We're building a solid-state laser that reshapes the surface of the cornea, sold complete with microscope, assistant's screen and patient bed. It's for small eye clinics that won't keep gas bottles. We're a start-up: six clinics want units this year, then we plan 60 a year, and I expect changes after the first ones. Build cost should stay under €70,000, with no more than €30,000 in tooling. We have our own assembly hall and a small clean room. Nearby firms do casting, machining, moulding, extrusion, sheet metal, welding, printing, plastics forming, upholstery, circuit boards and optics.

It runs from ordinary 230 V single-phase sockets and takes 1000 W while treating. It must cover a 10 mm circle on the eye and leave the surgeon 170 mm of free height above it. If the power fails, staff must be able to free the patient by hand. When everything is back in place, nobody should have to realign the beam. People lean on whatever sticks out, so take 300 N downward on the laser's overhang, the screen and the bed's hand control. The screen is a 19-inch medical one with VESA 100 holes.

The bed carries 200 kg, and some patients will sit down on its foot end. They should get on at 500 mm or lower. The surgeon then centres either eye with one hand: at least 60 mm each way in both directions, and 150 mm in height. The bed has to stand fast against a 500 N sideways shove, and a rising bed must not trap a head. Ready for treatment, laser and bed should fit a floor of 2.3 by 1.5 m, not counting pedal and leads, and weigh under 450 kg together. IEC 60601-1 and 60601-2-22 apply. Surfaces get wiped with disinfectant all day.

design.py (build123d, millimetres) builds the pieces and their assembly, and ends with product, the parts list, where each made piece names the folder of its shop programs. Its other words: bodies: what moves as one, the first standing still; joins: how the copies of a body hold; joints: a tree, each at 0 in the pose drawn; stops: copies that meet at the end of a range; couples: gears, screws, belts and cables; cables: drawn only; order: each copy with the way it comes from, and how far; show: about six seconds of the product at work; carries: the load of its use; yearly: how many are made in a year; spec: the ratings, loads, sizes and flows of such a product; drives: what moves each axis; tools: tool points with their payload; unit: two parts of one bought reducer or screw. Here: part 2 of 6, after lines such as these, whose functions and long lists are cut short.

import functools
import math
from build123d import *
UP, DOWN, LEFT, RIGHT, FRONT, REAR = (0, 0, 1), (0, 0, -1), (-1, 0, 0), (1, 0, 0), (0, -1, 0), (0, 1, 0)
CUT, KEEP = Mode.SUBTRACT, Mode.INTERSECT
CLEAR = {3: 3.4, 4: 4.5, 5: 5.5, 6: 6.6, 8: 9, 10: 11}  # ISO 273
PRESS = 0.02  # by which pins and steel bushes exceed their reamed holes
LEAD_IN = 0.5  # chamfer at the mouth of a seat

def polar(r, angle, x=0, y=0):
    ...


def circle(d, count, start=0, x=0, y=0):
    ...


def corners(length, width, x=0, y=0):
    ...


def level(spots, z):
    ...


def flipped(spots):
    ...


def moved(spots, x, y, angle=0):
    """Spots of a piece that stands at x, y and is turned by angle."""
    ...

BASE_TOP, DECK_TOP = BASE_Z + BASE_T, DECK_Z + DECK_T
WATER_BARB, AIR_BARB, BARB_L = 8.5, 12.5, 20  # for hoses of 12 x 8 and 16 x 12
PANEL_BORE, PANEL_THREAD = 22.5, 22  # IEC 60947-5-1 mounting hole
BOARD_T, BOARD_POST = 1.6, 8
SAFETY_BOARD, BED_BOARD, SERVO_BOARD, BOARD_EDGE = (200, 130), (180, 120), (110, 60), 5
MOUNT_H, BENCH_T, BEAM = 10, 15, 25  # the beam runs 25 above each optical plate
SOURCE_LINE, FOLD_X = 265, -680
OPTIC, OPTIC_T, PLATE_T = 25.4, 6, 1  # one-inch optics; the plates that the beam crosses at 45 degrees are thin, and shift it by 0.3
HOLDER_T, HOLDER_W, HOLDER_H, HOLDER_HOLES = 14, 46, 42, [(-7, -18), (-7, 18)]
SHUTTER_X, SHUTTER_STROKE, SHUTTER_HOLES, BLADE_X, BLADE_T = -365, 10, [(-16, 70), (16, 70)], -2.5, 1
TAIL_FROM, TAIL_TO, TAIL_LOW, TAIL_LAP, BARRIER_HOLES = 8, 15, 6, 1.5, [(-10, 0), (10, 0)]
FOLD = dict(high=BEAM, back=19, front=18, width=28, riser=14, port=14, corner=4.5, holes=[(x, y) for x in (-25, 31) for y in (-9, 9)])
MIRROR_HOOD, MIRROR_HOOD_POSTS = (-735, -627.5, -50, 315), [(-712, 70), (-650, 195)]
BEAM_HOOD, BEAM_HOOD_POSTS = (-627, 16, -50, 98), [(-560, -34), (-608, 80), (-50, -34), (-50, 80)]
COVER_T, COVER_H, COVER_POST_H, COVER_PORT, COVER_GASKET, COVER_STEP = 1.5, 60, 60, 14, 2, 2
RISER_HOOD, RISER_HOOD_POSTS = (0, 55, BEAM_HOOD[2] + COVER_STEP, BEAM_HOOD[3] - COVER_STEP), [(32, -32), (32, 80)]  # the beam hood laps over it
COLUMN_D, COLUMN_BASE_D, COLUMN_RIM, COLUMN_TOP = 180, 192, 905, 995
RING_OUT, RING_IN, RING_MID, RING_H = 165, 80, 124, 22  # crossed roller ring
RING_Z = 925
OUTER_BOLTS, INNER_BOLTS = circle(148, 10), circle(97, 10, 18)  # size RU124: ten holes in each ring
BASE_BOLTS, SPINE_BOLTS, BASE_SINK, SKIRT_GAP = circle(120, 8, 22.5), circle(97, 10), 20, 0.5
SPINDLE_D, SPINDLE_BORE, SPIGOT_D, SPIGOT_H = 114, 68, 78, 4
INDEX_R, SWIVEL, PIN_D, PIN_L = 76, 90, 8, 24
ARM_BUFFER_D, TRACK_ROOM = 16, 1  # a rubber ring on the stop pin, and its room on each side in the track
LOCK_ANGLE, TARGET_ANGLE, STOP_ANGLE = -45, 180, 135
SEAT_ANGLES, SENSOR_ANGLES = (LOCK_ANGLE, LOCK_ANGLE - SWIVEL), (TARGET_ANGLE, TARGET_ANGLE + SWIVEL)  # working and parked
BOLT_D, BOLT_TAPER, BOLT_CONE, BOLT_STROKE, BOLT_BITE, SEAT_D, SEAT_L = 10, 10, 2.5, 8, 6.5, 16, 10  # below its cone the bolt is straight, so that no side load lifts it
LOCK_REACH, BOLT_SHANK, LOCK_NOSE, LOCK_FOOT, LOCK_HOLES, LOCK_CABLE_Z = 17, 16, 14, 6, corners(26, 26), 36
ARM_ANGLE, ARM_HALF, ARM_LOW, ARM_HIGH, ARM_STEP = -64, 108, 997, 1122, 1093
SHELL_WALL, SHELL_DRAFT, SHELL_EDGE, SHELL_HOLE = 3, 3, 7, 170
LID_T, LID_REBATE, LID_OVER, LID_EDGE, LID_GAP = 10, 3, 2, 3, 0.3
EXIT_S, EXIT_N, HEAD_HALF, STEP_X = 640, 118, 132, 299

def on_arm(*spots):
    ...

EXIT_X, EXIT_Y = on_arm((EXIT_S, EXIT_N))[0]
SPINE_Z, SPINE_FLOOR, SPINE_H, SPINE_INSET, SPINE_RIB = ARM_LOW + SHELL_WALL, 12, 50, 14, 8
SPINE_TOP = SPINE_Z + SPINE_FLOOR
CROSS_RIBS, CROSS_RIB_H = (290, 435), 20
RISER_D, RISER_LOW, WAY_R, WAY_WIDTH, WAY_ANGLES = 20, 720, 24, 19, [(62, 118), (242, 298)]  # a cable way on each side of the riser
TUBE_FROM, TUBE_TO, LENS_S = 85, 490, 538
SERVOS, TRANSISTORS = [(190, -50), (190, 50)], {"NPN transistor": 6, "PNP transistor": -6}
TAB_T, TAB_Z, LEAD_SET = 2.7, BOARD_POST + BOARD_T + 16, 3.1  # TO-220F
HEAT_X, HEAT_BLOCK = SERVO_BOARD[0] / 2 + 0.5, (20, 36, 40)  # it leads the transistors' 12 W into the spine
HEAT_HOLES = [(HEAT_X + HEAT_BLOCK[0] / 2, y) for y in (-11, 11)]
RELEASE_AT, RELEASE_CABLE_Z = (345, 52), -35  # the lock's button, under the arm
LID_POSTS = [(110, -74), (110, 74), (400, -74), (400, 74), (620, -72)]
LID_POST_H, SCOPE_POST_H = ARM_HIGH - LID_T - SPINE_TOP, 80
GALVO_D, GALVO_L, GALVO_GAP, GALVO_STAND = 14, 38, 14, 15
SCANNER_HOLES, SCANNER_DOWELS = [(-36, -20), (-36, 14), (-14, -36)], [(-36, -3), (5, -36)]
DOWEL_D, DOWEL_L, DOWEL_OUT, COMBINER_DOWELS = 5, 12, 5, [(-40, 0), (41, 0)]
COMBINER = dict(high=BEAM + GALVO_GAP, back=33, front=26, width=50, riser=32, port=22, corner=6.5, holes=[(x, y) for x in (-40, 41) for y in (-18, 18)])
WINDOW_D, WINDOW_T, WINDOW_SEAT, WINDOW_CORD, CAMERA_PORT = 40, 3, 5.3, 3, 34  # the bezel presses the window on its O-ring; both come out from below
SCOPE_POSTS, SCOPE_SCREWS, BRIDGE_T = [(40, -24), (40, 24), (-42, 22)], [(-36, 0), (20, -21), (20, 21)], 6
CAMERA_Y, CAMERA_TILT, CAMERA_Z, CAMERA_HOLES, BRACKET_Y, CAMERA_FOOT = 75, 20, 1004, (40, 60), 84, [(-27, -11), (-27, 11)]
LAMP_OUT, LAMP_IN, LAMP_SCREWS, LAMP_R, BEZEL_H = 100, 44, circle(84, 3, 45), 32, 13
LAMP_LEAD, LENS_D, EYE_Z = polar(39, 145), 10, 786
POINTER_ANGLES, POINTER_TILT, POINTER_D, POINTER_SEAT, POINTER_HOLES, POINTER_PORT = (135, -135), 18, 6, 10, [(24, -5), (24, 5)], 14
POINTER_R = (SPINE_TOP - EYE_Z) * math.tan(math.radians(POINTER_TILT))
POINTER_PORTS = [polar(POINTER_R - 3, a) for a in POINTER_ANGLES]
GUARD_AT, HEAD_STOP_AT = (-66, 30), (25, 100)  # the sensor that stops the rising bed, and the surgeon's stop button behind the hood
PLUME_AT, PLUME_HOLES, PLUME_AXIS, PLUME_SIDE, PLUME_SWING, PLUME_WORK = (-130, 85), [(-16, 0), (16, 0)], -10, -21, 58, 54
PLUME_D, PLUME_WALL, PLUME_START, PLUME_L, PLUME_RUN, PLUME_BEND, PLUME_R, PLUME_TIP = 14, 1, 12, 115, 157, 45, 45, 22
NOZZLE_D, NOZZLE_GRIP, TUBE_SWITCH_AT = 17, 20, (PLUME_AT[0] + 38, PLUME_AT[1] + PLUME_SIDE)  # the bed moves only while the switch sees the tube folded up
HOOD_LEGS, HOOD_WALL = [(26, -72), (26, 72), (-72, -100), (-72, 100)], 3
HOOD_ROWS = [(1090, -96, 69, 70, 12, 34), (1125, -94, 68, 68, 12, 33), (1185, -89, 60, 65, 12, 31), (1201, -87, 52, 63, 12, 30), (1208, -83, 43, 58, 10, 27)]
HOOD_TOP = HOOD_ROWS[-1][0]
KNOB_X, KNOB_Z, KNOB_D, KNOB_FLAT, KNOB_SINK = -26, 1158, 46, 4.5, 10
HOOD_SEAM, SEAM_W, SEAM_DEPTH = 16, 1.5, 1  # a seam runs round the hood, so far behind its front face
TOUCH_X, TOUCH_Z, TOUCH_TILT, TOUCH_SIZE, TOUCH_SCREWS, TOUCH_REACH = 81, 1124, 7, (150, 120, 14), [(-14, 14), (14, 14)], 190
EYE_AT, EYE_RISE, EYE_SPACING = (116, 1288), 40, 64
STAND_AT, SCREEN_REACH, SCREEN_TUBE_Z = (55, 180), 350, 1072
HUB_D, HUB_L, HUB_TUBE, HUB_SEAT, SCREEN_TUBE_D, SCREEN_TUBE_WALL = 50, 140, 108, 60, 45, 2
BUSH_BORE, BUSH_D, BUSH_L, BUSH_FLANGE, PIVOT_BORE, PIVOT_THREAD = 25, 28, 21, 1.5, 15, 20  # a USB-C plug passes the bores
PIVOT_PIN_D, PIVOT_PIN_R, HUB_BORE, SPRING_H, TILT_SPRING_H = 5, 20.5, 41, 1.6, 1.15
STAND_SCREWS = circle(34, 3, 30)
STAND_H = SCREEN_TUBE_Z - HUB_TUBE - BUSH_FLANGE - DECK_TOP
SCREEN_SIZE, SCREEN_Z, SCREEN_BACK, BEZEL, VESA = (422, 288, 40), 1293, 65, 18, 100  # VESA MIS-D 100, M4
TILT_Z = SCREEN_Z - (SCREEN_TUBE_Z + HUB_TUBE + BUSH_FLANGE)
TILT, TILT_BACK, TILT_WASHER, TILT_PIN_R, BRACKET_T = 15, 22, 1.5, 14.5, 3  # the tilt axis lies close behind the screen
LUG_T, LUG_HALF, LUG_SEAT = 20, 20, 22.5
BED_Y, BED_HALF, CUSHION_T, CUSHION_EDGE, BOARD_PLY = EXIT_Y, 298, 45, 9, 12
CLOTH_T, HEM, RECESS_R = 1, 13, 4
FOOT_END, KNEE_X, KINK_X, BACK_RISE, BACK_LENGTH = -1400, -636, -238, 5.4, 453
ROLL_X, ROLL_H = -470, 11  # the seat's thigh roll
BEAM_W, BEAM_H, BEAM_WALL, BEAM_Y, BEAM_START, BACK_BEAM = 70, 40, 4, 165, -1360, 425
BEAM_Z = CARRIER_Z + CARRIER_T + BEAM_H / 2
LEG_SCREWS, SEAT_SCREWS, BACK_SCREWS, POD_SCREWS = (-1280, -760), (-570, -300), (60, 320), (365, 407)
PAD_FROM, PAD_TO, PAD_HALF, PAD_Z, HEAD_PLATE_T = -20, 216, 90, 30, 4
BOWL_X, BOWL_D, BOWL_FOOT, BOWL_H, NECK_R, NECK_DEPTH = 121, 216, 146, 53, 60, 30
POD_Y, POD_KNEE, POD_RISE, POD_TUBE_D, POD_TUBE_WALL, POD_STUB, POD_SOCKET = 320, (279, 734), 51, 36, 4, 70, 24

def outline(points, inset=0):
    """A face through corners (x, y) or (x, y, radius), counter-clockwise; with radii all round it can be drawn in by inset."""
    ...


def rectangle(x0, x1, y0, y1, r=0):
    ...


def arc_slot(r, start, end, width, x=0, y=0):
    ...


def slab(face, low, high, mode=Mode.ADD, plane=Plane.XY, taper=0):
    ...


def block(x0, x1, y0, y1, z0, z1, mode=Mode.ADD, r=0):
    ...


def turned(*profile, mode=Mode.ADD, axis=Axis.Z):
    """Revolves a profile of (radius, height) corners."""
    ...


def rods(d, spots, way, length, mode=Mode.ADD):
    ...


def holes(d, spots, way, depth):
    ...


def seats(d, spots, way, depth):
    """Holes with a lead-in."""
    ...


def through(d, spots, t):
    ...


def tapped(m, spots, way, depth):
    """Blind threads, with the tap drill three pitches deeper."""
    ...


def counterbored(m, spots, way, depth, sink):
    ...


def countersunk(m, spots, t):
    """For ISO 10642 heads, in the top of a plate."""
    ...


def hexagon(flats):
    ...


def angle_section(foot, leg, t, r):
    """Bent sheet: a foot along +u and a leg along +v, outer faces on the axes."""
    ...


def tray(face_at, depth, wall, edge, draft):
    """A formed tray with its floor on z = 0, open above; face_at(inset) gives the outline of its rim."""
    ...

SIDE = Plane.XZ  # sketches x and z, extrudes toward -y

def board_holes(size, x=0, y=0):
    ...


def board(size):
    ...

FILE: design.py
def optic(crown=0, t=OPTIC_T):
    """A one-inch optic with its face on z = 0; crown bulges or hollows that face."""
    with BuildPart() as part:
        with BuildSketch(Plane.XZ):
            with BuildLine():
                Polyline((0, crown), (0, -t), (OPTIC / 2, -t), (OPTIC / 2, 0))
                TangentArc((0, crown), (OPTIC / 2, 0), tangent=(1, 0)) if crown else Line((0, 0), (OPTIC / 2, 0))
            make_face()
        revolve(axis=Axis.Z)
    return part.part


def make_mirror():
    return optic()


def make_waveplate():
    return optic()


def make_polariser():
    return optic(t=PLATE_T)


def make_beam_sampler():
    return optic(t=PLATE_T)


def make_concave_lens():
    return optic(-3)


def make_collimating_lens():
    return optic(1.5)


def make_focusing_lens():
    return optic(0.6)


def make_beam_dump():
    with BuildPart() as part:
        turned((0, -OPTIC_T), (OPTIC / 2, -OPTIC_T), (OPTIC / 2, 20), (7, 20), (7, 0), (0, 12))
    return part.part


def make_energy_detector():
    with BuildPart() as part:
        turned((0, -OPTIC_T), (OPTIC / 2, -OPTIC_T), (OPTIC / 2, 14), (5, 14), (5, 10), (0, 10))
    return part.part


def fold_block(high, back, front, width, riser, port, corner, holes_at):
    """A wedge whose 45 degree face passes through the beam at x = 0."""
    x0, x1 = holes_at[0][0] - 6, holes_at[-1][0] + 6
    with BuildPart() as part:
        slab(outline([(x0, 0), (x1, 0), (x1, 6), (front + 4, 6, corner), (front + 4, high + front), (front, high + front), (-back, 6, corner), (x0, 6)]), -width / 2, width / 2, plane=SIDE)
        through(riser, [(0, 0)], high + front)
        holes(port, [(front + 4, 0, high)], LEFT, front + 4 + port)
        through(CLEAR[4], holes_at, 6)
    return part.part


def make_fold_block():
    return fold_block(*FOLD.values())


def make_fold_mount():
    """Its mirror plate tilts on a ball and two locking adjusters, which send the beam from the column into the scanner."""
    face = Plane((0, 0, BEAM), x_dir=(1, 0, 1), z_dir=(-1, 0, 1))
    with BuildPart() as part:
        add(fold_block(*FOLD.values()))
        slab(rectangle(-22, 30, -15, 15), -2, 0, CUT, face)
        slab(rectangle(-21, 22, -14, 14, 3), 0, OPTIC_T + 2, plane=face)
        rods(4, [face.from_local_coords((x, y, -2)) for x, y in ((-19, 0), (17, -9), (17, 9))], face.z_dir, 2)
        rods(7, [face.from_local_coords((17.5, y, OPTIC_T + 2)) for y in (-9, 9)], face.z_dir, 8)
        holes(OPTIC + 0.1, [face.origin], face.z_dir, OPTIC_T + 2)
    return part.part


def hood(x0, x1, y0, y1, posts, high=COVER_H, open_to=(0, 0, 0)):
    """A tray folded from one sheet, with its rim on z = 0; the front and rear sides lap the corners. It has no wall at the end open_to."""
    t, bend = COVER_T, 2 * COVER_T
    first, last = x0 - 2 * bend * (open_to == LEFT), x1 + 2 * bend * (open_to == RIGHT)

    def section(a, b):
        return outline([(a, 0), (a + t, 0), (a + t, high - t, t), (b - t, high - t, t), (b - t, 0), (b, 0), (b, high, bend), (a, high, bend)])

    slab(section(y0, y1), first + bend, last - bend, plane=Plane.YZ)
    slab(section(first, last), bend - y1, -y0 - bend, plane=SIDE)
    for y in (y0, y1 - t):
        block(first, last, y, y + t, 0, high - bend - t)
    for x in (first, last - t):
        block(x, x + t, y0 + t + 0.3, y1 - t - 0.3, 0, high - bend - t)
    block(x0, x1, y0, y1, 0, high, KEEP)
    through(CLEAR[4], posts, high)


COVER_LOW = COVER_POST_H + COVER_T - COVER_H  # what is left of the gasket


def make_mirror_hood():
    with BuildPart() as part:
        hood(*MIRROR_HOOD, MIRROR_HOOD_POSTS)
        holes(COVER_PORT, [(MIRROR_HOOD[1], y, BEAM - COVER_LOW) for y in (0, SOURCE_LINE)], LEFT, COVER_T)
    return part.part


def make_beam_hood():
    """An open slot passes the riser."""
    r = RISER_D / 2 + 1.5
    with BuildPart() as part:
        hood(*BEAM_HOOD, BEAM_HOOD_POSTS, open_to=RIGHT)
        holes(COVER_PORT, [(BEAM_HOOD[0], 0, BEAM - COVER_LOW)], RIGHT, COVER_T)
        block(-r, BEAM_HOOD[1] + r, -r, r, 0, COVER_H, CUT, r)
    return part.part


def make_riser_hood():
    """It covers the fold mirror, and shuts the beam hood's slot from below."""
    with BuildPart() as part:
        hood(*RISER_HOOD, RISER_HOOD_POSTS, COVER_H - COVER_STEP, LEFT)
        through(RISER_D + 3, [(0, 0)], COVER_H)
    return part.part


def make_hood_gasket():
    with BuildPart() as part:
        for grow, mode in ((2, Mode.ADD), (-6, CUT)):
            for x0, x1, y0, y1 in (MIRROR_HOOD, (BEAM_HOOD[0], RISER_HOOD[1], *BEAM_HOOD[2:])):
                block(x0 - grow, x1 + grow, y0 - grow, y1 + grow, 0, COVER_GASKET, mode)
    return part.part


def make_shutter_solenoid():
    with BuildPart() as part:
        block(-11, 11, 42, 92, 0, 36, r=2)
        block(-21, 21, 62, 78, 0, 3)
        through(CLEAR[4], SHUTTER_HOLES, 3)
        holes(8.1, [(0, 42, BEAM)], REAR, 18)
        slab(rectangle(-6.05, 6.05, BEAM - 6.05, BEAM + 6.05), -66 - SHUTTER_STROKE, -60, CUT, SIDE)
    return part.part


def make_shutter_plunger():
    with BuildPart() as part:
        rods(8, [(0, 16, BEAM)], REAR, 44)
        block(-6, 6, 60, 66, BEAM - 6, BEAM + 6)
        block(-4, -2, 16, 30, 0, 40, CUT)
        holes(3, [(-2, y, BEAM) for y in (20, 26.5)], RIGHT, 6)
    return part.part


def make_shutter_blade():
    """Drawn flat: x across the beam, y up. Its tail runs through the two light barriers."""
    tail = [(TAIL_FROM, BEAM - 6), (TAIL_FROM, TAIL_LOW, 1), (TAIL_TO, TAIL_LOW, 1), (TAIL_TO, BEAM - 4)]
    with BuildPart() as part:
        slab(outline([(-5, BEAM - 6, 1), *tail, (30, BEAM - 4), (30, BEAM + 4), (TAIL_TO, BEAM + 4), (TAIL_TO, BEAM + 6, 1), (-5, BEAM + 6, 1)]), 0, BLADE_T)
        through(CLEAR[3], [(20, BEAM), (26.5, BEAM)], BLADE_T)
    return part.part


def make_light_barrier():
    """A fork; its light crosses the slot 10 above the foot."""
    with BuildPart() as part:
        block(-13, 13, -3.5, 3.5, 0, 3, r=1)
        block(-6.5, 6.5, -3.5, 3.5, 0, 14)
        block(-2.5, 2.5, -3.5, 3.5, 4, 14, CUT)
        through(3.2, BARRIER_HOLES, 3)
    return part.part


def make_proximity_switch():
    with BuildPart() as part:
        block(-12, 12, -6, 6, 0, 8, r=1)
        through(CLEAR[3], [(0, 0)], 8)
    return part.part


# ---- Column
def make_column_base():
    high, rim = RING_Z - DECK_TOP, COLUMN_RIM - DECK_TOP
    with BuildPart() as part:
        turned((45, 0), (COLUMN_BASE_D / 2, 0), (COLUMN_BASE_D / 2, rim - 2), (COLUMN_BASE_D / 2 - 2, rim), (RING_OUT / 2, rim), (RING_OUT / 2, high - 1), (RING_OUT / 2 - 1, high), (63, high), (63, high - 2), (45, high - 2))
        tapped(8, level(BASE_BOLTS, 0), UP, 18)
        counterbored(5, level(OUTER_BOLTS, 0), UP, high, BASE_SINK)
    return part.part


def make_outer_ring():
    r = RING_MID / 2
    with BuildPart() as part:
        turned((r, 0), (RING_OUT / 2, 0), (RING_OUT / 2, RING_H), (r, RING_H), (r, 16), (r + 5, 11), (r, 6))
        through(CLEAR[5], OUTER_BOLTS, RING_H)
    return part.part


def make_inner_ring():
    r = RING_MID / 2 - 0.01
    with BuildPart() as part:
        turned((RING_IN / 2, 0), (r, 0), (r, 6), (r + 5, 11), (r, 16), (r, RING_H), (RING_IN / 2, RING_H))
        through(5, INNER_BOLTS, RING_H)
    return part.part


def make_column_sleeve():
    """Drawn down on the outer ring from below; its skirt stays clear of the base. Its top holds the stop track, the lock's two seats and the sensors' target."""
    high, seat, r = COLUMN_TOP - COLUMN_RIM, RING_Z + RING_H - COLUMN_RIM, RING_OUT / 2 + 0.04
    short = math.degrees(TRACK_ROOM / INDEX_R)  # the track's ends touch the buffer as the bolt finds its seat
    with BuildPart() as part:
        turned((r + 1, SKIRT_GAP), (COLUMN_D / 2, SKIRT_GAP), (COLUMN_D / 2, high - 1), (COLUMN_D / 2 - 1, high), (64, high), (64, seat), (r, seat), (r, SKIRT_GAP + 1))
        tapped(5, level(OUTER_BOLTS, seat), UP, 13)
        slab(arc_slot(INDEX_R, STOP_ANGLE - SWIVEL + short, STOP_ANGLE - short, ARM_BUFFER_D + 2 * TRACK_ROOM), high - 9, high, CUT)
        seats(SEAT_D, [(*polar(INDEX_R, a), high) for a in (*SEAT_ANGLES, TARGET_ANGLE)], DOWN, SEAT_L)
    return part.part


def make_arm_buffer():
    """It covers the stop pin below the spine."""
    return ring(PIN_D, ARM_BUFFER_D, PIN_L - SPINE_FLOOR)


def make_sensor_target():
    """Solid steel in the aluminium sleeve, 1 under one sensor in the working position and under the other when parked."""
    r = SEAT_D / 2 + PRESS
    with BuildPart() as part:
        turned((0, -SEAT_L), (r - LEAD_IN, -SEAT_L), (r, 1 - SEAT_L), (r, 0), (0, 0))
    return part.part


def bolt_radius(depth):
    """Of the bolt's taper, so far below the seat's top."""
    return BOLT_D / 2 - (depth + LOCK_REACH - BOLT_SHANK) * math.tan(math.radians(BOLT_TAPER))


def make_lock_seat():
    r = (SEAT_D + PRESS) / 2
    with BuildPart() as part:
        turned((bolt_radius(BOLT_CONE), -SEAT_L), (r - 0.5, -SEAT_L), (r, 1 - SEAT_L), (r, 0), (bolt_radius(0), 0), (bolt_radius(BOLT_CONE), -BOLT_CONE))
    return part.part


def make_spindle():
    high, r = SPINE_Z - RING_Z - RING_H, RING_IN / 2 - 0.02
    with BuildPart() as part:
        turned((SPINDLE_BORE / 2, -8), (r - 1, -8), (r, -7), (r, 0), (SPINDLE_D / 2, 0), (SPINDLE_D / 2, high), (SPIGOT_D / 2 - 0.03, high), (SPIGOT_D / 2 - 0.03, high + SPIGOT_H - 1.3), (SPIGOT_D / 2 - 1, high + SPIGOT_H - 0.3), (SPINDLE_BORE / 2, high + SPIGOT_H - 0.3))
        counterbored(5, level(INNER_BOLTS, high), DOWN, high, high - 35)
        tapped(8, level(SPINE_BOLTS, high), DOWN, 16)
    return part.part


def make_lock_housing():
    """It floats in wide holes until its bolt has found the working seat, and is then screwed tight."""
    r, top = BOLT_D / 2 + 0.005, 22 + BOLT_STROKE
    with BuildPart() as part:
        block(-18, 18, -18, 18, 0, LOCK_FOOT, r=4)
        turned((0, -LOCK_NOSE), (7.5, -LOCK_NOSE), (8, 0.5 - LOCK_NOSE), (8, 0), (11, 0), (11, 44), (0, 44))
        rods(8, [(0, 0, LOCK_CABLE_Z)], RIGHT, 22)
        block(-20, 0, -5, 5, 20, 40)
        turned((0, -LOCK_NOSE), (r, -LOCK_NOSE), (r, 16), (7.2, 16), (7.2, top), (0, top), mode=CUT)
        through(7, LOCK_HOLES, LOCK_FOOT)
    return part.part


def make_lock_bolt():
    r, tip, cone = BOLT_D / 2, -LOCK_REACH - BOLT_BITE, BOLT_CONE + 0.1  # a little longer than the seat's, which gives the straight tip its play
    thin = bolt_radius(cone)
    with BuildPart() as part:
        turned((0, tip), (thin - 1, tip), (thin, tip + 1), (thin, -LOCK_REACH - cone), (r, -BOLT_SHANK), (r, 17), (7, 17), (7, 22), (0, 22))
    return part.part


def make_release_housing():
    with BuildPart() as part:
        turned((0, -42), (9, -42), (9, -21), (PANEL_THREAD / 2, -21), (PANEL_THREAD / 2, 0), (15, 0), (14, 3), (8.05, 3), (8.05, -5), (9.1, -5), (9.1, -8 - BOLT_STROKE), (0, -8 - BOLT_STROKE))
        rods(7, [(0, 0, RELEASE_CABLE_Z)], LEFT, 10.5)
    return part.part


def make_release_button():
    with BuildPart() as part:
        turned((0, -8), (9, -8), (9, -5), (8, -5), (8, 4 + BOLT_STROKE, 2), (0, 4 + BOLT_STROKE))
    return part.part


def make_position_switch():
    with BuildPart() as part:
        rods(12, [(0, 0, -16)], UP, 45)
        slab(hexagon(17), 0, 4)
    return part.part


def make_head_guard():
    with BuildPart() as part:
        rods(12, [(0, 0, -16)], UP, 40)
        slab(hexagon(17), 0, 4)
        holes(9, [(0, 0, -16)], UP, 0.5)
    return part.part


# ---- Arm: skin
def arm_plan(inset):
    """A straight limb with a round heel, and a head that lies along the bed."""
    near, far, (c, s) = EXIT_Y - HEAD_HALF, EXIT_Y + HEAD_HALF, polar(1, ARM_ANGLE)
    heel_far, heel_near = on_arm((-ARM_HALF, ARM_HALF), (-ARM_HALF, -ARM_HALF))
    return outline([(*heel_far, ARM_HALF), (*heel_near, ARM_HALF), ((near * c + ARM_HALF) / s, near, 40), (EXIT_X + 29, near, 36),
                    (EXIT_X + 101, EXIT_Y, 190), (EXIT_X + 29, far, 36), ((far * c - ARM_HALF) / s, far, 50)], inset)


SHELL_H, NOTCH_H = ARM_HIGH - LID_T + LID_REBATE - LID_GAP - ARM_LOW, ARM_STEP - 4 - ARM_LOW
SHELL_FORM = (arm_plan, SHELL_H, SHELL_WALL, SHELL_EDGE, SHELL_DRAFT)


def at_exit(*spots):
    return moved(spots, EXIT_X, EXIT_Y)


def floor_openings(t):
    """The ways through the arm's floor for cameras, pointers, lamp, suction, release and screws."""
    through(CAMERA_PORT, at_exit((0, -CAMERA_Y), (0, CAMERA_Y)), t)
    through(POINTER_PORT, at_exit(*POINTER_PORTS), t)
    through(PLUME_D + 0.5, at_exit(PLUME_AT), t)
    through(14, at_exit(LAMP_LEAD), t)
    through(PANEL_BORE, on_arm(RELEASE_AT), t)
    through(CLEAR[4], on_arm(*LID_POSTS) + at_exit(*HOOD_LEGS), t)


UNDER_SCREWS = at_exit(*flipped(LAMP_SCREWS), *moved(PLUME_HOLES, *PLUME_AT))


def make_arm_shell():
    with BuildPart() as part:
        add(tray(*SHELL_FORM))
        block(STEP_X, 600, -800, 0, NOTCH_H, SHELL_H, CUT)
        through(SHELL_HOLE, [(0, 0)], SHELL_WALL)
        through(WINDOW_D + 2, at_exit((0, 0)), SHELL_WALL)
        through(CLEAR[3], UNDER_SCREWS, SHELL_WALL)
        through(13, at_exit(GUARD_AT, TUBE_SWITCH_AT), SHELL_WALL)
        floor_openings(SHELL_WALL)
    return part.part


def hood_section(z, front, rear, half, r_front, r_rear, inset=0):
    return Pos(0, 0, z) * outline([(front, -half, r_front), (rear, -half, r_rear), (rear, half, r_rear), (front, half, r_front)], inset)


def make_arm_lid():
    notch = HOOD_ROWS[0]
    with BuildPart() as part:
        slab(arm_plan(-LID_OVER), LID_REBATE, LID_T)
        slab(arm_plan(SHELL_WALL + 1), 0, LID_REBATE)
        block(STEP_X, 600, -800, 0, 0, LID_T, CUT)
        block(EXIT_X + notch[1], 600, EXIT_Y - notch[3], EXIT_Y + notch[3], 0, LID_T, CUT, notch[4])
        fillet(part.edges().group_by(Axis.Z)[-1], LID_EDGE)
        holes(5, level(on_arm(*LID_POSTS), 0), UP, 7)  # for M4 inserts
    return part.part


TOUCH = Plane((TOUCH_X, 0, TOUCH_Z), x_dir=REAR, z_dir=(math.cos(math.radians(TOUCH_TILT)), 0, math.sin(math.radians(TOUCH_TILT))))


def hood_inside(wall, low):
    rows = [(low, *HOOD_ROWS[0][1:]), *HOOD_ROWS[1:-1], (HOOD_TOP - wall, *HOOD_ROWS[-1][1:])]
    return Solid.make_loft([hood_section(*row, wall).outer_wire() for row in rows], ruled=True)


def hood_seam():
    """It leans with the hood's front face."""
    (z0, x0), (z1, x1) = ((row[0], row[1] + HOOD_SEAM) for row in (HOOD_ROWS[0], HOOD_ROWS[2]))
    with BuildPart() as part:
        slab(outline([(x0, z0), (x0 + SEAM_W, z0), (2 * x1 - x0 + SEAM_W, 2 * z1 - z0), (2 * x1 - x0, 2 * z1 - z0)]), -80, 80, plane=SIDE)
        block(-100, 0, -80, 80, ARM_STEP, HOOD_TOP, KEEP)
        add(hood_inside(SEAM_DEPTH, z0), mode=CUT)
    return part.part


def make_microscope_hood():
    """The hood, the lowered deck round it, the riser up to the lid, and the neck for the touch panel."""
    plan, deck, step = lambda inset: Pos(-EXIT_X, -EXIT_Y) * arm_plan(inset), ARM_LOW + NOTCH_H, STEP_X - EXIT_X
    with BuildPart() as part:
        slab(plan(-1), deck, ARM_STEP)
        block(step + 0.3, 200, -200, 300, deck, ARM_STEP, KEEP)
        add(Solid.extrude(Pos(0, 0, deck) * plan(SHELL_WALL + 1.5), (0, 0, ARM_HIGH - LID_T - 0.3 - deck)) & Solid.make_box(4, 500, 60, Plane((step - 3, -200, deck - 1))))
        loft([hood_section(*row) for row in HOOD_ROWS], ruled=True)
        add(hood_seam(), mode=CUT)
        slab(rectangle(-26, 26, -6, 34, 8), -30, 0, plane=TOUCH)
        add(hood_inside(HOOD_WALL, deck - 1), mode=CUT)
        slab(rectangle(-22, 22, -2, 30, 5), -34, -4, CUT, TOUCH)
        holes(CLEAR[4], [TOUCH.from_local_coords(p) for p in TOUCH_SCREWS], -TOUCH.z_dir, 4)
        holes(10, [TOUCH.from_local_coords((0, 14))], -TOUCH.z_dir, 4)
        holes(8, [TOUCH.from_local_coords((*p, -60)) for p in TOUCH_SCREWS], -TOUCH.z_dir, TOUCH_REACH - 60)  # for the driver; the lid covers them
        holes(60, [(0, 0, HOOD_TOP)], DOWN, HOOD_WALL + 1)
        holes(PANEL_BORE, [(*HEAD_STOP_AT, deck)], UP, ARM_STEP - deck)
        holes(16, [(KNOB_X, -80, KNOB_Z)], REAR, 160)
        rods(11, level(HOOD_LEGS, SPINE_TOP), UP, deck - SPINE_TOP)
        holes(3.4, level(HOOD_LEGS, SPINE_TOP), UP, 14)
    return part.part


def make_touch_panel():
    width, height, t = TOUCH_SIZE
    with BuildPart() as part:
        block(-width / 2, width / 2, -height / 2, height / 2, 0, t, r=10)
        fillet(part.edges().group_by(Axis.Z)[0], 4)
        block(12 - width / 2, width / 2 - 12, 14 - height / 2, height / 2 - 14, t - 0.6, t, CUT)
        through(4, TOUCH_SCREWS, 8)
    return part.part


SCOPE_Z = SPINE_TOP + SCOPE_POST_H + BRIDGE_T


def make_microscope():
    with BuildPart() as part:
        block(-48, 32, -30, 30, SCOPE_Z, 1192, r=14)
        turned((0, SCOPE_Z - 10), (22, SCOPE_Z - 10), (22, SCOPE_Z + 1), (29, 1190), (29, HOOD_TOP), (22, HOOD_TOP), (22, HOOD_TOP + 12), (0, HOOD_TOP + 12))
        rods(24, [(KNOB_X, -52, KNOB_Z)], REAR, 104)
        for side in (-1, 1):
            holes(12, [(KNOB_X, 52 * side, KNOB_Z)], (0, -side, 0), 14.5)
            holes(4, [(KNOB_X, 52 * side, KNOB_Z)], (0, -side, 0), 22)
            block(KNOB_X + KNOB_FLAT + 0.05, KNOB_X + 7, *sorted((37 * side, 48 * side)), KNOB_Z - 6, KNOB_Z + 6)
        holes(4, level(SCOPE_SCREWS, SCOPE_Z), UP, 8)
    return part.part


def make_zoom_knob():
    with BuildPart() as part:
        turned((0, -14), (5.5, -14), (5.97, -13), (5.97, 0), (7, 0), (7, 17), (KNOB_D / 2, 17), (KNOB_D / 2 - 2, 36, 8), (0, 36))
        block(KNOB_FLAT, 7, -7, 7, -14, -3, CUT)
        holes(CLEAR[4], [(0, 0, 36)], DOWN, 50)
        holes(8, [(0, 0, 36)], DOWN, KNOB_SINK)
    return part.part


def make_knob_cap():
    with BuildPart() as part:
        turned((0, -4), (3.5, -4), (4.05, -3), (4.05, 0), (5.5, 0), (5, 0.6), (0, 0.6))
    return part.part


BASE_SEAT, TUBE_SEAT = (0, HOOD_TOP + 6), (14, 1239)  # x and z of the clamp screws on the two ring dovetails


def make_binocular_base():
    with BuildPart() as part:
        for z, x, d in ((HOOD_TOP, 0, 82), (1232, 1, 86), (1241, 7, 98), (1246, 6, 94)):
            with BuildSketch(Plane.XY.offset(z)):
                with Locations((x, 0)):
                    Circle(d / 2)
        loft(ruled=True)
        holes(44.05, [(0, 0, HOOD_TOP)], UP, 13)
        holes(44.05, [(TUBE_SEAT[0], 0, 1246)], DOWN, 13)
        holes(4, [(x, 20, z) for x, z in (BASE_SEAT, TUBE_SEAT)], REAR, 30)
    return part.part


EYE_WAY = (math.cos(math.radians(EYE_RISE)), 0, math.sin(math.radians(EYE_RISE)))
EYE_DOWN = (EYE_WAY[2], 0, -EYE_WAY[0])
EYES = [Vector(EYE_AT[0], y * EYE_SPACING / 2, EYE_AT[1]) - Vector(EYE_WAY) * 15 for y in (-1, 1)]
EYE_SCREWS = [eye - Vector(EYE_WAY) * 5 + Vector(EYE_DOWN) * 19 for eye in EYES]


def make_binocular_tube():
    with BuildPart() as part:
        slab(outline([(-12, 1246), (60, 1246), (76, 1272, 8), (56, 1290, 12), (12, 1281, 40), (-12, 1268, 8)]), -28, 28, plane=SIDE)
        fillet(part.edges().filter_by(lambda e: abs(e.center().Y) > 27 and e.center().Z > 1247), 5)
        rods(44, [(TUBE_SEAT[0], 0, 1246)], DOWN, 12)
        for eye in EYES:
            add(Plane(eye, z_dir=EYE_WAY) * Solid.revolve(Plane.XZ * outline([(0, -44), (22, -44, 6), (22, -14, 4), (19, -10), (19, 0), (15, 0), (15, -12), (0, -12)]), 360, Axis.Z))
        holes(3, EYE_SCREWS, -Vector(EYE_DOWN), 5)
    return part.part


def make_eyepiece():
    """In a 30 mm socket."""
    with BuildPart() as part:
        turned((0, -12), (15, -12), (15, 0), (17, 0), (17, 16), (19, 18), (19, 31, 2), (14, 31), (12, 25), (0, 25))
    return part.part


# ---- Arm: inside
def make_spine():
    with BuildPart() as part:
        slab(arm_plan(SPINE_INSET), 0, SPINE_H)
        with BuildSketch(Plane.XY.offset(SPINE_FLOOR)):
            add(arm_plan(SPINE_INSET + SPINE_RIB))
        extrude(amount=SPINE_H, mode=CUT)
        side = ARM_HALF - SPINE_INSET - SPINE_RIB
        for s in CROSS_RIBS:
            waist = [(s - 16, -side - 4), (s + 16, -side - 4), (s + 16, -side), (s + 4, -side, 10), (s + 4, side, 10), (s + 16, side), (s + 16, side + 4), (s - 16, side + 4), (s - 16, side), (s - 4, side, 10), (s - 4, -side, 10), (s - 16, -side)]
            slab(Rot(0, 0, ARM_ANGLE) * outline(waist), SPINE_FLOOR, CROSS_RIB_H)
        seats(SPIGOT_D, [(0, 0, 0)], UP, SPIGOT_H)
        through(RISER_D + 0.1, [(0, 0)], SPINE_FLOOR)
        for start, end in WAY_ANGLES:
            slab(arc_slot(WAY_R, ARM_ANGLE + start, ARM_ANGLE + end, WAY_WIDTH), 0, SPINE_FLOOR, CUT)
        through(CLEAR[8], on_arm(*SPINE_BOLTS), SPINE_FLOOR)
        through(18, on_arm(ARM_LOCK_AT), SPINE_FLOOR)
        through(6, on_arm(*moved(LOCK_HOLES, *ARM_LOCK_AT)), SPINE_FLOOR)
        seats(PIN_D, level(on_arm(polar(INDEX_R, STOP_ANGLE)), SPINE_FLOOR), DOWN, SPINE_FLOOR)
        seats(DOWEL_D, level(on_arm(*ARM_DOWELS), SPINE_FLOOR), DOWN, SPINE_FLOOR)
        through(12, on_arm(*(polar(INDEX_R, a) for a in SENSOR_ANGLES)) + at_exit(GUARD_AT, TUBE_SWITCH_AT), SPINE_FLOOR)
        spots = FOLD["holes"] + moved(SCANNER_HOLES, EXIT_S, 0) + moved(COMBINER["holes"], EXIT_S, EXIT_N, -90) + moved(SCOPE_POSTS, EXIT_S, EXIT_N)
        spots += [p for s, turn in ARM_HOLDERS for p in moved(HOLDER_HOLES, s, 0, turn)] + [p for at in SERVOS for p in moved(HEAT_HOLES, *at)]
        through(4, on_arm(*spots) + at_exit(*moved(CAMERA_FOOT, 0, -BRACKET_Y), *moved(CAMERA_FOOT, 0, BRACKET_Y)), SPINE_FLOOR)
        through(3, on_arm(*(p for at in SERVOS for p in board_holes(SERVO_BOARD, *at))) + UNDER_SCREWS, SPINE_FLOOR)
        through(3, at_exit(*(p for a in POINTER_ANGLES for p in moved(POINTER_HOLES, *polar(POINTER_R, a), a))), SPINE_FLOOR)
        through(WINDOW_D - 6, at_exit((0, 0)), SPINE_FLOOR)
        seats(WINDOW_D + 0.2, level(at_exit((0, 0)), 0), UP, WINDOW_SEAT)
        floor_openings(SPINE_FLOOR)
    return part.part


ARM_HOLDERS, ARM_LOCK_AT = [(TUBE_FROM, 0), (TUBE_TO, 180), (LENS_S, 0)], polar(INDEX_R, LOCK_ANGLE)
ARM_DOWELS = moved(SCANNER_DOWELS, EXIT_S, 0) + moved(COMBINER_DOWELS, EXIT_S, EXIT_N, -90)


def round_tube(d, wall, start, end):
    rods(d, [(start, 0, 0)], RIGHT, end - start)
    holes(d - 2 * wall, [(start, 0, 0)], RIGHT, end - start)


def make_riser_tube():
    with BuildPart() as part:
        round_tube(RISER_D, 1.5, 0, SPINE_TOP - 1 - RISER_LOW)
    return part.part


def make_beam_tube():
    with BuildPart() as part:
        round_tube(OPTIC, 2, 0, TUBE_TO - TUBE_FROM + 2 * OPTIC_T - 1)
    return part.part

def make_scanner_block():
    """Two split clamps, square to each other; the beam enters under the upper one."""
    a, b, top = -GALVO_STAND, -GALVO_STAND - 14, BEAM + GALVO_GAP + 17
    with BuildPart() as part:
        slab(outline([(-42, -42, 4), (14, -42, 4), (14, a), (a, a, 6), (a, 20), (-42, 20, 4)]), 0, 6)
        slab(outline([(b, b), (14, b), (14, a), (a, a, 6), (a, 14), (b, 14)]), 6, BEAM + 17)
        block(b, a, -8 - 3, 14, BEAM + 17, top)
        seats(GALVO_D, [(b, 0, BEAM + GALVO_GAP)], RIGHT, 14)
        seats(GALVO_D, [(0, b, BEAM)], REAR, 14)
        holes(9, [(b, 0, BEAM)], RIGHT, 14)
        block(b, a, -1.5, 1.5, BEAM + GALVO_GAP + 6, top, CUT)
        block(-1.5, 1.5, b, a, BEAM + 6, BEAM + 17, CUT)
        holes(CLEAR[3], [(a - 7, 14, top - 5)], FRONT, 14)
        holes(3, [(a - 7, 0, top - 5)], FRONT, 11)
        holes(CLEAR[3], [(14, a - 7, BEAM + 12)], LEFT, 14)
        tapped(3, [(0, a - 7, BEAM + 12)], LEFT, 11)
        through(CLEAR[4], SCANNER_HOLES, 6)
        seats(DOWEL_D + 0.05, level(SCANNER_DOWELS, 0), UP, 6)
    return part.part


def make_galvanometer():
    """Along z, with the mirror's middle at the origin."""
    with BuildPart() as part:
        turned((1.52, -GALVO_STAND), (1.52, -GALVO_STAND - 20), (0, -GALVO_STAND - 20), (0, -GALVO_STAND - GALVO_L), (GALVO_D / 2, -GALVO_STAND - GALVO_L), (GALVO_D / 2, -GALVO_STAND))
        turned((1.52, -32), (4.02, -32), (4.02, -20), (1.52, -20), mode=CUT)
    return part.part


def make_scan_mirror():
    """The galvanometer's rotor: magnet, shaft and mirror."""
    with BuildPart() as part:
        turned((0, -33.9), (1.5, -33.9), (1.5, -31.98), (4, -31.98), (4, -20.02), (1.5, -20.02), (1.5, -7), (0, -7))
        slab(outline([(-3, -8), (3, -8), (4.5, -4), (4.5, 4), (3, 7), (-3, 7), (-4.5, 4), (-4.5, -4)]), -1, 0, plane=SIDE)
    return part.part


def make_combiner_block():
    with BuildPart() as part:
        add(fold_block(*COMBINER.values()))
        seats(DOWEL_D + 0.05, level(COMBINER_DOWELS, 0), UP, 6)
    return part.part


def make_combiner():
    with BuildPart() as part:
        block(-28, 28, -22, 22, 0, 3)
    return part.part


def make_exit_window():
    with BuildPart() as part:
        rods(WINDOW_D, [(0, 0, 0)], UP, WINDOW_T)
    return part.part


def make_window_seal():
    with BuildPart() as part:
        Torus((WINDOW_D - WINDOW_CORD) / 2, WINDOW_CORD / 2)
    return part.part


def make_camera_window():
    with BuildPart() as part:
        rods(CAMERA_PORT - 0.2, [(0, 0, 0)], UP, 2)
    return part.part


def make_microscope_bridge():
    with BuildPart() as part:
        rods(110, [(0, 0, 0)], UP, BRIDGE_T)
        through(45, [(0, 0)], BRIDGE_T)
        through(CLEAR[4], on_arm(*SCOPE_POSTS) + SCOPE_SCREWS, BRIDGE_T)
    return part.part


# Each camera stands on its bracket and leans so that it looks at the eye.
CAMERAS = {k: Pos(0, k * (CAMERA_Y - BRACKET_Y), CAMERA_Z - SPINE_TOP) * Rot(-k * CAMERA_TILT, 0, 0) for k in (-1, 1)}


def make_tracker_camera():
    """29 mm camera with a C-mount lens, looking down its z."""
    with BuildPart() as part:
        block(-14.5, 14.5, -14.5, 14.5, 30, 70)
        turned((0, 3), (8, 3), (9, 0), (11, 0), (11, 22), (12.7, 22), (12.7, 30), (0, 30))
        holes(3, [(-14.5, 0, z) for z in CAMERA_HOLES], RIGHT, 5)
    return part.part


def make_camera_bracket():
    with BuildPart() as part:
        slab(Pos(-14.5, 0) * angle_section(20, 56, 2, 2).mirror(Plane.YZ), -18, 18, plane=SIDE)
        holes(CLEAR[3], [(at * Pos(-14.5, 0, z)).position for at in CAMERAS.values() for z in CAMERA_HOLES], LEFT, 2)
        through(CLEAR[4], CAMERA_FOOT, 2)
    return part.part


def make_servo_board():
    return board(SERVO_BOARD)


def make_transistor():
    """In the servo board's frame: leads, case and insulated tab."""
    low = BOARD_POST + BOARD_T
    with BuildPart() as part:
        block(HEAT_X - LEAD_SET - 0.3, HEAT_X - LEAD_SET + 0.3, -3, 3, low, low + 4)
        block(HEAT_X - 4.7, HEAT_X, -5.1, 5.1, low + 3.5, TAB_Z - 3.4)
        block(HEAT_X - TAB_T, HEAT_X, -5.1, 5.1, low + 3.5, TAB_Z + 3.3)
        holes(3.2, [(HEAT_X, 0, TAB_Z)], LEFT, TAB_T)
    return part.part


def make_heat_block():
    """In the servo board's frame."""
    t, width, high = HEAT_BLOCK
    with BuildPart() as part:
        block(HEAT_X, HEAT_X + t, -width / 2, width / 2, 0, high)
        through(CLEAR[4], HEAT_HOLES, high)
        tapped(3, [(HEAT_X, y, TAB_Z) for y in TRANSISTORS.values()], RIGHT, 9)
    return part.part


def make_lamp_board():
    with BuildPart() as part:
        turned((LAMP_IN / 2, 0), (LAMP_OUT / 2, 0), (LAMP_OUT / 2, BOARD_T), (LAMP_IN / 2, BOARD_T))
        through(3.2, LAMP_SCREWS, BOARD_T)
    return part.part


LAMPS = circle(2 * LAMP_R, 12, 15)


def make_lamp_bezel():
    """Drawn face up. A collar reaches through the shell to the exit window."""
    r = LAMP_OUT / 2
    with BuildPart() as part:
        turned((0, 0), (r + 3, 0), (r + 3, BEZEL_H, 3), (0, BEZEL_H))
        turned((0, 0), (r + 0.5, 0), (r + 0.5, BEZEL_H - 4), (LAMP_IN / 2 + 2, BEZEL_H - 4), (LAMP_IN / 2 + 2, BOARD_T + 0.3), (LAMP_IN / 2 - 1, BOARD_T + 0.3), (LAMP_IN / 2, BEZEL_H), (0, BEZEL_H), mode=CUT)
        turned((WINDOW_D / 2 - 2, -SHELL_WALL), (WINDOW_D / 2, -SHELL_WALL), (WINDOW_D / 2, BOARD_T + 0.3), (LAMP_IN / 2, BOARD_T + 0.3), (LAMP_IN / 2, BEZEL_H - 1), (WINDOW_D / 2 - 2, BOARD_T + 2))
        rods(7, level(LAMP_SCREWS, BOARD_T), UP, BEZEL_H - BOARD_T - 1)
        through(CLEAR[3], LAMP_SCREWS, BEZEL_H)
        through(LENS_D + 0.3, LAMPS, BEZEL_H)
    return part.part


POINTER_AXIS = Plane(Rot(0, POINTER_TILT, 0))  # up the beam, from where it meets the spine's top; x leads away from the exit


def make_pointer_mount():
    """Its cell tilts on a ball and two locking adjusters, by 2 degrees each way: 25 or more of height at the eye."""
    cell, along = POINTER_SEAT - 2, POINTER_AXIS.from_local_coords
    with BuildPart() as part:
        block(-9, 28, -9, 9, 0, 3, r=2)
        slab(rectangle(-8, 16, -9, 9), 0, cell - 2, plane=POINTER_AXIS)
        slab(outline([(-7, 3), (15, 3), (15, 0), (0, 0)]), -9, 9, plane=SIDE)
        slab(rectangle(-8, 16, -9, 9, 2), cell, cell + 8, plane=POINTER_AXIS)
        rods(3, [along((x, y, cell - 2)) for x, y in ((-5.5, 0), (11, -5), (11, 5))], POINTER_AXIS.z_dir, 2)
        rods(6, [along((11, y, cell + 8)) for y in (-5, 5)], POINTER_AXIS.z_dir, 8)
        block(-20, 30, -9, 9, -10, 0, CUT)
        holes(4, [along((0, 0, -4))], POINTER_AXIS.z_dir, cell + 12)
        seats(POINTER_D + 0.05, [along((0, 0, cell + 8))], -POINTER_AXIS.z_dir, 6)
        through(CLEAR[3], POINTER_HOLES, 3)
    return part.part


def make_height_pointer():
    with BuildPart() as part:
        rods(POINTER_D, [(0, 0, 0)], UP, 10)
    return part.part


def make_pointer_window():
    with BuildPart() as part:
        rods(POINTER_PORT - 0.2, [(0, 0, 0)], UP, 2)
    return part.part


def make_lamp_lens():
    with BuildPart() as part:
        turned((0, 4.5), (2.5, 4.5), (LENS_D / 2, BEZEL_H - 4), (LENS_D / 2, BEZEL_H - 1), (0, BEZEL_H - 1))
    return part.part


# The swivel's axis runs along y, below the shell. Air passes through both halves.
SWIVEL_AXIS, SWIVEL_PIN_R = Plane((0, -10, PLUME_AXIS), x_dir=RIGHT, z_dir=FRONT), 8


def make_swivel_elbow():
    floor = SHELL_WALL + SPINE_FLOOR
    with BuildPart() as part:
        slab(outline([(-10, 0), (-10, 2 * PLUME_AXIS, 6), (10, 2 * PLUME_AXIS, 6), (10, 0)]), -10, 10, plane=SIDE)
        block(-21, 21, -6, 6, -3, 0, r=3)
        turned((0, 0), (PLUME_D / 2, 0), (PLUME_D / 2, floor), (AIR_BARB / 2, floor), (AIR_BARB / 2, floor + BARB_L), (0, floor + BARB_L))
        rods(12.5, [(0, -10, PLUME_AXIS)], FRONT, 5)
        rods(14.5, [(0, -13, PLUME_AXIS)], FRONT, 2)
        holes(10.5, [(0, 0, PLUME_AXIS - 6)], UP, floor + BARB_L + 16)
        holes(10, [(0, 0, PLUME_AXIS)], FRONT, 15)
        slab(arc_slot(SWIVEL_PIN_R, -PLUME_SWING, 0, 2.05), -2.5, 0, CUT, SWIVEL_AXIS)
        holes(CLEAR[3], level(PLUME_HOLES, 0), DOWN, 3)
    return part.part


def make_swivel_socket():
    with BuildPart() as part:
        rods(19, [(0, -10.02, PLUME_AXIS)], FRONT, 20)
        rods(PLUME_D + 3, [(0, PLUME_SIDE, PLUME_AXIS)], RIGHT, PLUME_START + 14)
        rods(2, [(SWIVEL_PIN_R, -10.02, PLUME_AXIS)], REAR, 2)
        holes(12.56, [(0, -10, PLUME_AXIS)], FRONT, 5)
        holes(14.56, [(0, -12.98, PLUME_AXIS)], FRONT, 2.04)
        holes(11, [(0, -10, PLUME_AXIS)], FRONT, -PLUME_SIDE - 4)
        holes(10, [(0, PLUME_SIDE, PLUME_AXIS)], RIGHT, PLUME_START)
        holes(PLUME_D, [(PLUME_START, PLUME_SIDE, PLUME_AXIS)], RIGHT, 14)
    return part.part


def plume_point(along):
    """On the nozzle's middle line, so far past its bend."""
    return polar(along, -PLUME_BEND, *polar(PLUME_R, 90 - PLUME_BEND, PLUME_RUN, -PLUME_R))


def make_plume_tube():
    with BuildPart() as part:
        round_tube(PLUME_D, PLUME_WALL, 0, PLUME_L)
    return part.part


def make_plume_nozzle():
    """In the tube's frame. It is pushed on up to a shoulder, and folds aside at a touch."""
    start = PLUME_L - NOZZLE_GRIP
    with BuildPart() as part:
        with BuildLine() as line:
            Line((start, 0), (PLUME_RUN, 0))
            RadiusArc((PLUME_RUN, 0), plume_point(0), PLUME_R)
            Line(plume_point(0), plume_point(PLUME_TIP))
        with BuildSketch(Plane.YZ.offset(start)):
            Circle(NOZZLE_D / 2)
            Circle(PLUME_D / 2 - PLUME_WALL, mode=CUT)
        sweep(path=line.wire())
        fillet(part.faces().filter_by(GeomType.PLANE).sort_by(Axis.X)[-1].edges(), 1)
        seats(PLUME_D - 0.4, [(start, 0, 0)], RIGHT, NOZZLE_GRIP)
    return part.part


# ---- Screen
def pivot_spigot():
    """Rises from z = 0 through both bushes to an M20 x 1 thread."""
    r, top = BUSH_BORE / 2 - 0.04, HUB_SEAT + BUSH_FLANGE + 0.5
    return [(r, 0), (r, top - 1), (r - 1, top), (PIVOT_THREAD / 2, top), (PIVOT_THREAD / 2, top + 14), (PIVOT_THREAD / 2 - 1, top + 15), (PIVOT_BORE / 2, top + 15)]


def make_screen_stand():
    with BuildPart() as part:
        turned((PIVOT_BORE / 2, -STAND_H), (HUB_D / 2, -STAND_H), (HUB_D / 2, 0), *pivot_spigot())
        tapped(6, level(STAND_SCREWS, -STAND_H), UP, 13)
        holes(PIVOT_PIN_D, [(0, PIVOT_PIN_R, 0)], DOWN, 10)
    return part.part


def make_swivel_head():
    """Drawn with its spigot up; a flat takes the tilt lug."""
    end = -TILT_Z - LUG_HALF
    with BuildPart() as part:
        turned((PIVOT_BORE / 2, end), (HUB_D / 2 - 1, end), (HUB_D / 2, end + 1), (HUB_D / 2, 0), *pivot_spigot())
        block(-HUB_D / 2, HUB_D / 2, LUG_SEAT, HUB_D / 2, end, end + 2 * LUG_HALF, CUT)
        holes(PIVOT_PIN_D, [(PIVOT_PIN_R, 0, 0)], DOWN, 10)
    return part.part


def make_tilt_lug():
    """Drawn flat about the tilt axis, with x toward the post."""
    root = SCREEN_BACK - TILT_BACK - LUG_SEAT
    with BuildPart() as part:
        slab(outline([(-12, -LUG_HALF, 6), (root, -LUG_HALF), (root, LUG_HALF), (-12, LUG_HALF, 6)]), 0, LUG_T)
        through(8.2, [(0, 0)], LUG_T)
        through(4, [(0, TILT_PIN_R)], LUG_T)
    return part.part


def make_pivot_hub():
    with BuildPart() as part:
        turned((BUSH_D / 2 + 0.5, 0), (HUB_D / 2 - 0.5, 0), (HUB_D / 2, 0.5), (HUB_D / 2, HUB_L), (HUB_BORE / 2, HUB_L), (HUB_BORE / 2, HUB_SEAT), (BUSH_D / 2, HUB_SEAT), (BUSH_D / 2, 0.5))
        slab(arc_slot(PIVOT_PIN_R, -90, 90, PIVOT_PIN_D + 0.2), 0, 6, CUT)
        holes(20, [(0, 0, HUB_TUBE)], RIGHT, HUB_D / 2)
    return part.part


TUBE_COPE = 13.5  # from a hub's axis to the tips of the tube's saddle


def make_screen_tube():
    with BuildPart() as part:
        round_tube(SCREEN_TUBE_D, SCREEN_TUBE_WALL, TUBE_COPE, SCREEN_REACH - TUBE_COPE)
        holes(HUB_D + 0.1, [(x, 0, -30) for x in (0, SCREEN_REACH)], UP, 60)
    return part.part


def make_hub_cap():
    r = HUB_BORE / 2
    ribs = [p for z in (-11, -7, -3) for p in ((r - 1.5, z - 1), (r + 0.05, z), (r + 0.05, z + 1), (r - 1.5, z + 1))]
    with BuildPart() as part:
        turned((0, 0), (r - 3, 0), (r - 3, -12), *ribs, (r - 1.5, 0), (HUB_D / 2, 0), (HUB_D / 2, 1), (HUB_D / 2 - 1, 2), (0, 2))
    return part.part


def make_pivot_bush():
    with BuildPart() as part:
        turned((BUSH_BORE / 2, -BUSH_FLANGE), (17.5, -BUSH_FLANGE), (17.5, 0), (BUSH_D / 2 + 0.04, 0), (BUSH_D / 2 + 0.04, BUSH_L - BUSH_FLANGE), (BUSH_BORE / 2, BUSH_L - BUSH_FLANGE))
    return part.part


def ring(bore, d, high):
    with BuildPart() as part:
        turned((bore / 2, 0), (d / 2, 0), (d / 2, high), (bore / 2, high))
    return part.part


def make_thrust_washer():
    return ring(20.4, 40, 2)


def disc_spring(bore, d, t, high):
    with BuildPart() as part:
        turned((bore / 2, high - t), (d / 2 - 1, 0), (d / 2, 0), (d / 2, t), (bore / 2 + 1, high), (bore / 2, high))
    return part.part


def make_disc_spring():  # 2.3 high when free; its 900 N give the pivot 4 N m of friction
    return disc_spring(20.4, 40, 1, SPRING_H)


def make_tilt_spring():  # 1.6 high when free; three in series give 820 N over 1.35 of travel, and so 4 N m against the screen's 1.9
    return disc_spring(8.2, 23, 0.9, TILT_SPRING_H)


def make_pivot_nut():
    with BuildPart() as part:
        add(ring(PIVOT_THREAD, 32, 7))
        with PolarLocations(16, 4):
            Box(4, 4, 20, mode=CUT)
    return part.part


def make_friction_washer():
    return ring(8.4, 22, TILT_WASHER)


def make_tilt_bracket():
    """Its cheek lies on x = 0, its foot on the screen's back; the tilt axis is y = TILT_BACK, z = 0. Two stop slots let it serve on either side."""
    foot, reach = VESA / 2 - LUG_T / 2 - TILT_WASHER, TILT_BACK + 14
    with BuildPart() as part:
        slab(angle_section(foot + 10, reach, BRACKET_T, BRACKET_T), -60, 60)
        slab(outline([(-1, -60), (14, -60), (reach, -19, 10), (reach, 19, 10), (14, 60), (-1, 60)]), -1, 60, KEEP, Plane.YZ)
        holes(8.2, [(0, TILT_BACK, 0)], RIGHT, BRACKET_T)
        for middle in (90, 270):
            slab(arc_slot(TILT_PIN_R, middle - TILT, middle + TILT, 4.2, TILT_BACK), 0, BRACKET_T, CUT, Plane.YZ)
        holes(CLEAR[4], [(foot, 0, z * VESA / 2) for z in (-1, 1)], REAR, BRACKET_T)
    return part.part


def make_screen():
    """Its back lies on z = 0."""
    width, height, t = SCREEN_SIZE
    with BuildPart() as part:
        slab(rectangle(50 - width / 2, width / 2 - 50, 40 - height / 2, height / 2 - 40, 20), 0, 16, taper=-45)
        block(-width / 2, width / 2, -height / 2, height / 2, 16, t, r=14)
        fillet(part.edges().group_by(Axis.Z)[-1], 3)
        block(BEZEL - width / 2, width / 2 - BEZEL, BEZEL - height / 2, height / 2 - BEZEL, t - 3, t, CUT)
        through(4, corners(VESA, VESA), 9)
    return part.part


def make_screen_glass():
    width, height, t = SCREEN_SIZE
    with BuildPart() as part:
        block(BEZEL - width / 2, width / 2 - BEZEL, BEZEL - height / 2, height / 2 - BEZEL, t - 3, t - 1.5)
    return part.part


# ---- Bed: cushions
def cushion_plan(x0, x1, half, r0, r1, inset=0):
    return outline([(x0, -half, r0), (x1, -half, r1), (x1, half, r1), (x0, half, r0)], inset)


LEG_PLAN, SEAT_PLAN = (FOOT_END, KNEE_X - 4, BED_HALF, 70, 20), (KNEE_X + 4, KINK_X - 2, BED_HALF, 20, 20)
BACK_PLAN, PAD_PLAN = (2, BACK_LENGTH, BED_HALF, 20, 48), (PAD_FROM, PAD_TO, PAD_HALF, 20, 22)


def cushion_shape(plan, roll=0, inset=0):
    """A pad with 2 degrees of draft; the seat has a roll under the thighs."""
    with BuildPart() as part:
        slab(cushion_plan(*plan, inset), inset, CUSHION_T + 2 * roll - inset, taper=2)
        if roll:
            crest = [(plan[0] - 5, CUSHION_T), (ROLL_X - 52, CUSHION_T, 60), (ROLL_X - 8, CUSHION_T + roll + 1, 100), (plan[1] - 25, CUSHION_T - 2, 100), (plan[1] + 5, CUSHION_T - 2), (plan[1] + 5, 100), (plan[0] - 5, 100)]
            slab(Pos(0, -inset) * outline(crest), -400, 400, CUT, SIDE)
        fillet(part.edges().filter_by(lambda e: e.bounding_box().min.Z > 30 and abs(e.center().Y) > plan[2] - 30 or e.bounding_box().min.Z > 30 and min(abs(e.center().X - x) for x in plan[:2]) < 5), CUSHION_EDGE - inset)
    return part.part


def pad_underside(plan, cloth=0, inset=0):
    """The room for the hem, and the board's recess with its rounded mouth; cloth: what lies over both."""
    with BuildPart() as part:
        slab(cushion_plan(*plan, inset), 0, CLOTH_T + cloth)
        slab(cushion_plan(*plan, HEM - cloth), 0, BOARD_PLY + cloth, taper=2)
        fillet(part.faces().filter_by(Plane.XY).sort_by(Axis.Z)[1].inner_wires()[0].edges(), RECESS_R - cloth)
    return part.part


def cushion(plan, roll=0):
    """Moulded foam with a recess for its board; it leaves room for cover and liner."""
    with BuildPart() as part:
        add(cushion_shape(plan, roll, CLOTH_T))
        add(pad_underside(plan, CLOTH_T), mode=CUT)
    return part.part


def upholstery(plan, roll=0):
    """Polyurethane-coated stretch fabric, tight to liquids and disinfectants, drawn over the foam and turned in underneath."""
    with BuildPart() as part:
        add(cushion_shape(plan, roll))
        add(cushion_shape(plan, roll, CLOTH_T), mode=CUT)
        slab(cushion_plan(*plan, HEM), 0, CLOTH_T, CUT)
    return part.part


def liner(plan):
    """The same cloth shuts the pad's underside: it lines the recess, and its flange is bonded to the cover's hem all round."""
    with BuildPart() as part:
        add(pad_underside(plan, CLOTH_T, 2 * CLOTH_T))
        add(pad_underside(plan), mode=CUT)
    return part.part


def make_leg_liner():
    return liner(LEG_PLAN)


def make_seat_liner():
    return liner(SEAT_PLAN)


def make_back_liner():
    return liner(BACK_PLAN)


def make_leg_cover():
    return upholstery(LEG_PLAN)


def make_seat_cover():
    return upholstery(SEAT_PLAN, ROLL_H)


def make_back_cover():
    return upholstery(BACK_PLAN)


def make_leg_cushion():
    return cushion(LEG_PLAN)


def make_seat_cushion():
    return cushion(SEAT_PLAN, ROLL_H)


def make_back_cushion():
    return cushion(BACK_PLAN)


def make_head_pad():
    with BuildPart() as part:
        add(cushion_shape(PAD_PLAN))
        slab(cushion_plan(*PAD_PLAN, HEM), 0, HEAD_PLATE_T, CUT, taper=2)
    return part.part


def cushion_board(plan, screws):
    """Sealed all round with two-pack polyurethane paint."""
    with BuildPart() as part:
        slab(cushion_plan(*plan, HEM + 1), 0, BOARD_PLY)
        countersunk(5, [(x, y * BEAM_Y) for x in screws for y in (-1, 1)], BOARD_PLY)
    return part.part


def make_leg_board():
    return cushion_board(LEG_PLAN, LEG_SCREWS)


def make_seat_board():
    return cushion_board(SEAT_PLAN, SEAT_SCREWS)


def make_back_board():
    return cushion_board(BACK_PLAN, BACK_SCREWS)


BOWL_LIP = BOWL_H - 8  # height of the bowl's widest line
BOWL_OUTSIDE = [(0, 0), (BOWL_FOOT / 2, 0, 6), (BOWL_D / 2 - 13, 22, 60), (BOWL_D / 2, BOWL_LIP - 3, 6), (BOWL_D / 2, BOWL_LIP)]


def neck_notch():
    return Solid.make_cylinder(NECK_R, 200, Plane((0, 0, BOWL_H - NECK_DEPTH + NECK_R), z_dir=LEFT))


def make_head_bowl():
    with BuildPart() as part:
        turned(*BOWL_OUTSIDE, (BOWL_D / 2 - 2, BOWL_H, 6), (BOWL_D / 2 - 20, BOWL_H, 10), (BOWL_D / 2 - 42, 24, 50), (25, 12, 100), (0, 12))
        add(neck_notch(), mode=CUT)
    return part.part


# ---- Bed: joystick pod
POD_SLOPE = POD_RISE - BACK_RISE  # against the back frame
_knee = moved([(POD_KNEE[0] - KINK_X, POD_KNEE[1] - BEAM_Z)], 0, 0, -BACK_RISE)[0]
POD_RISER = (_knee[1] + BEAM_H / 2) / math.sin(math.radians(POD_SLOPE))
POD_FOOT_X, POD_FOOT_END = _knee[0] - POD_RISER * math.cos(math.radians(POD_SLOPE)), POD_Y + 22
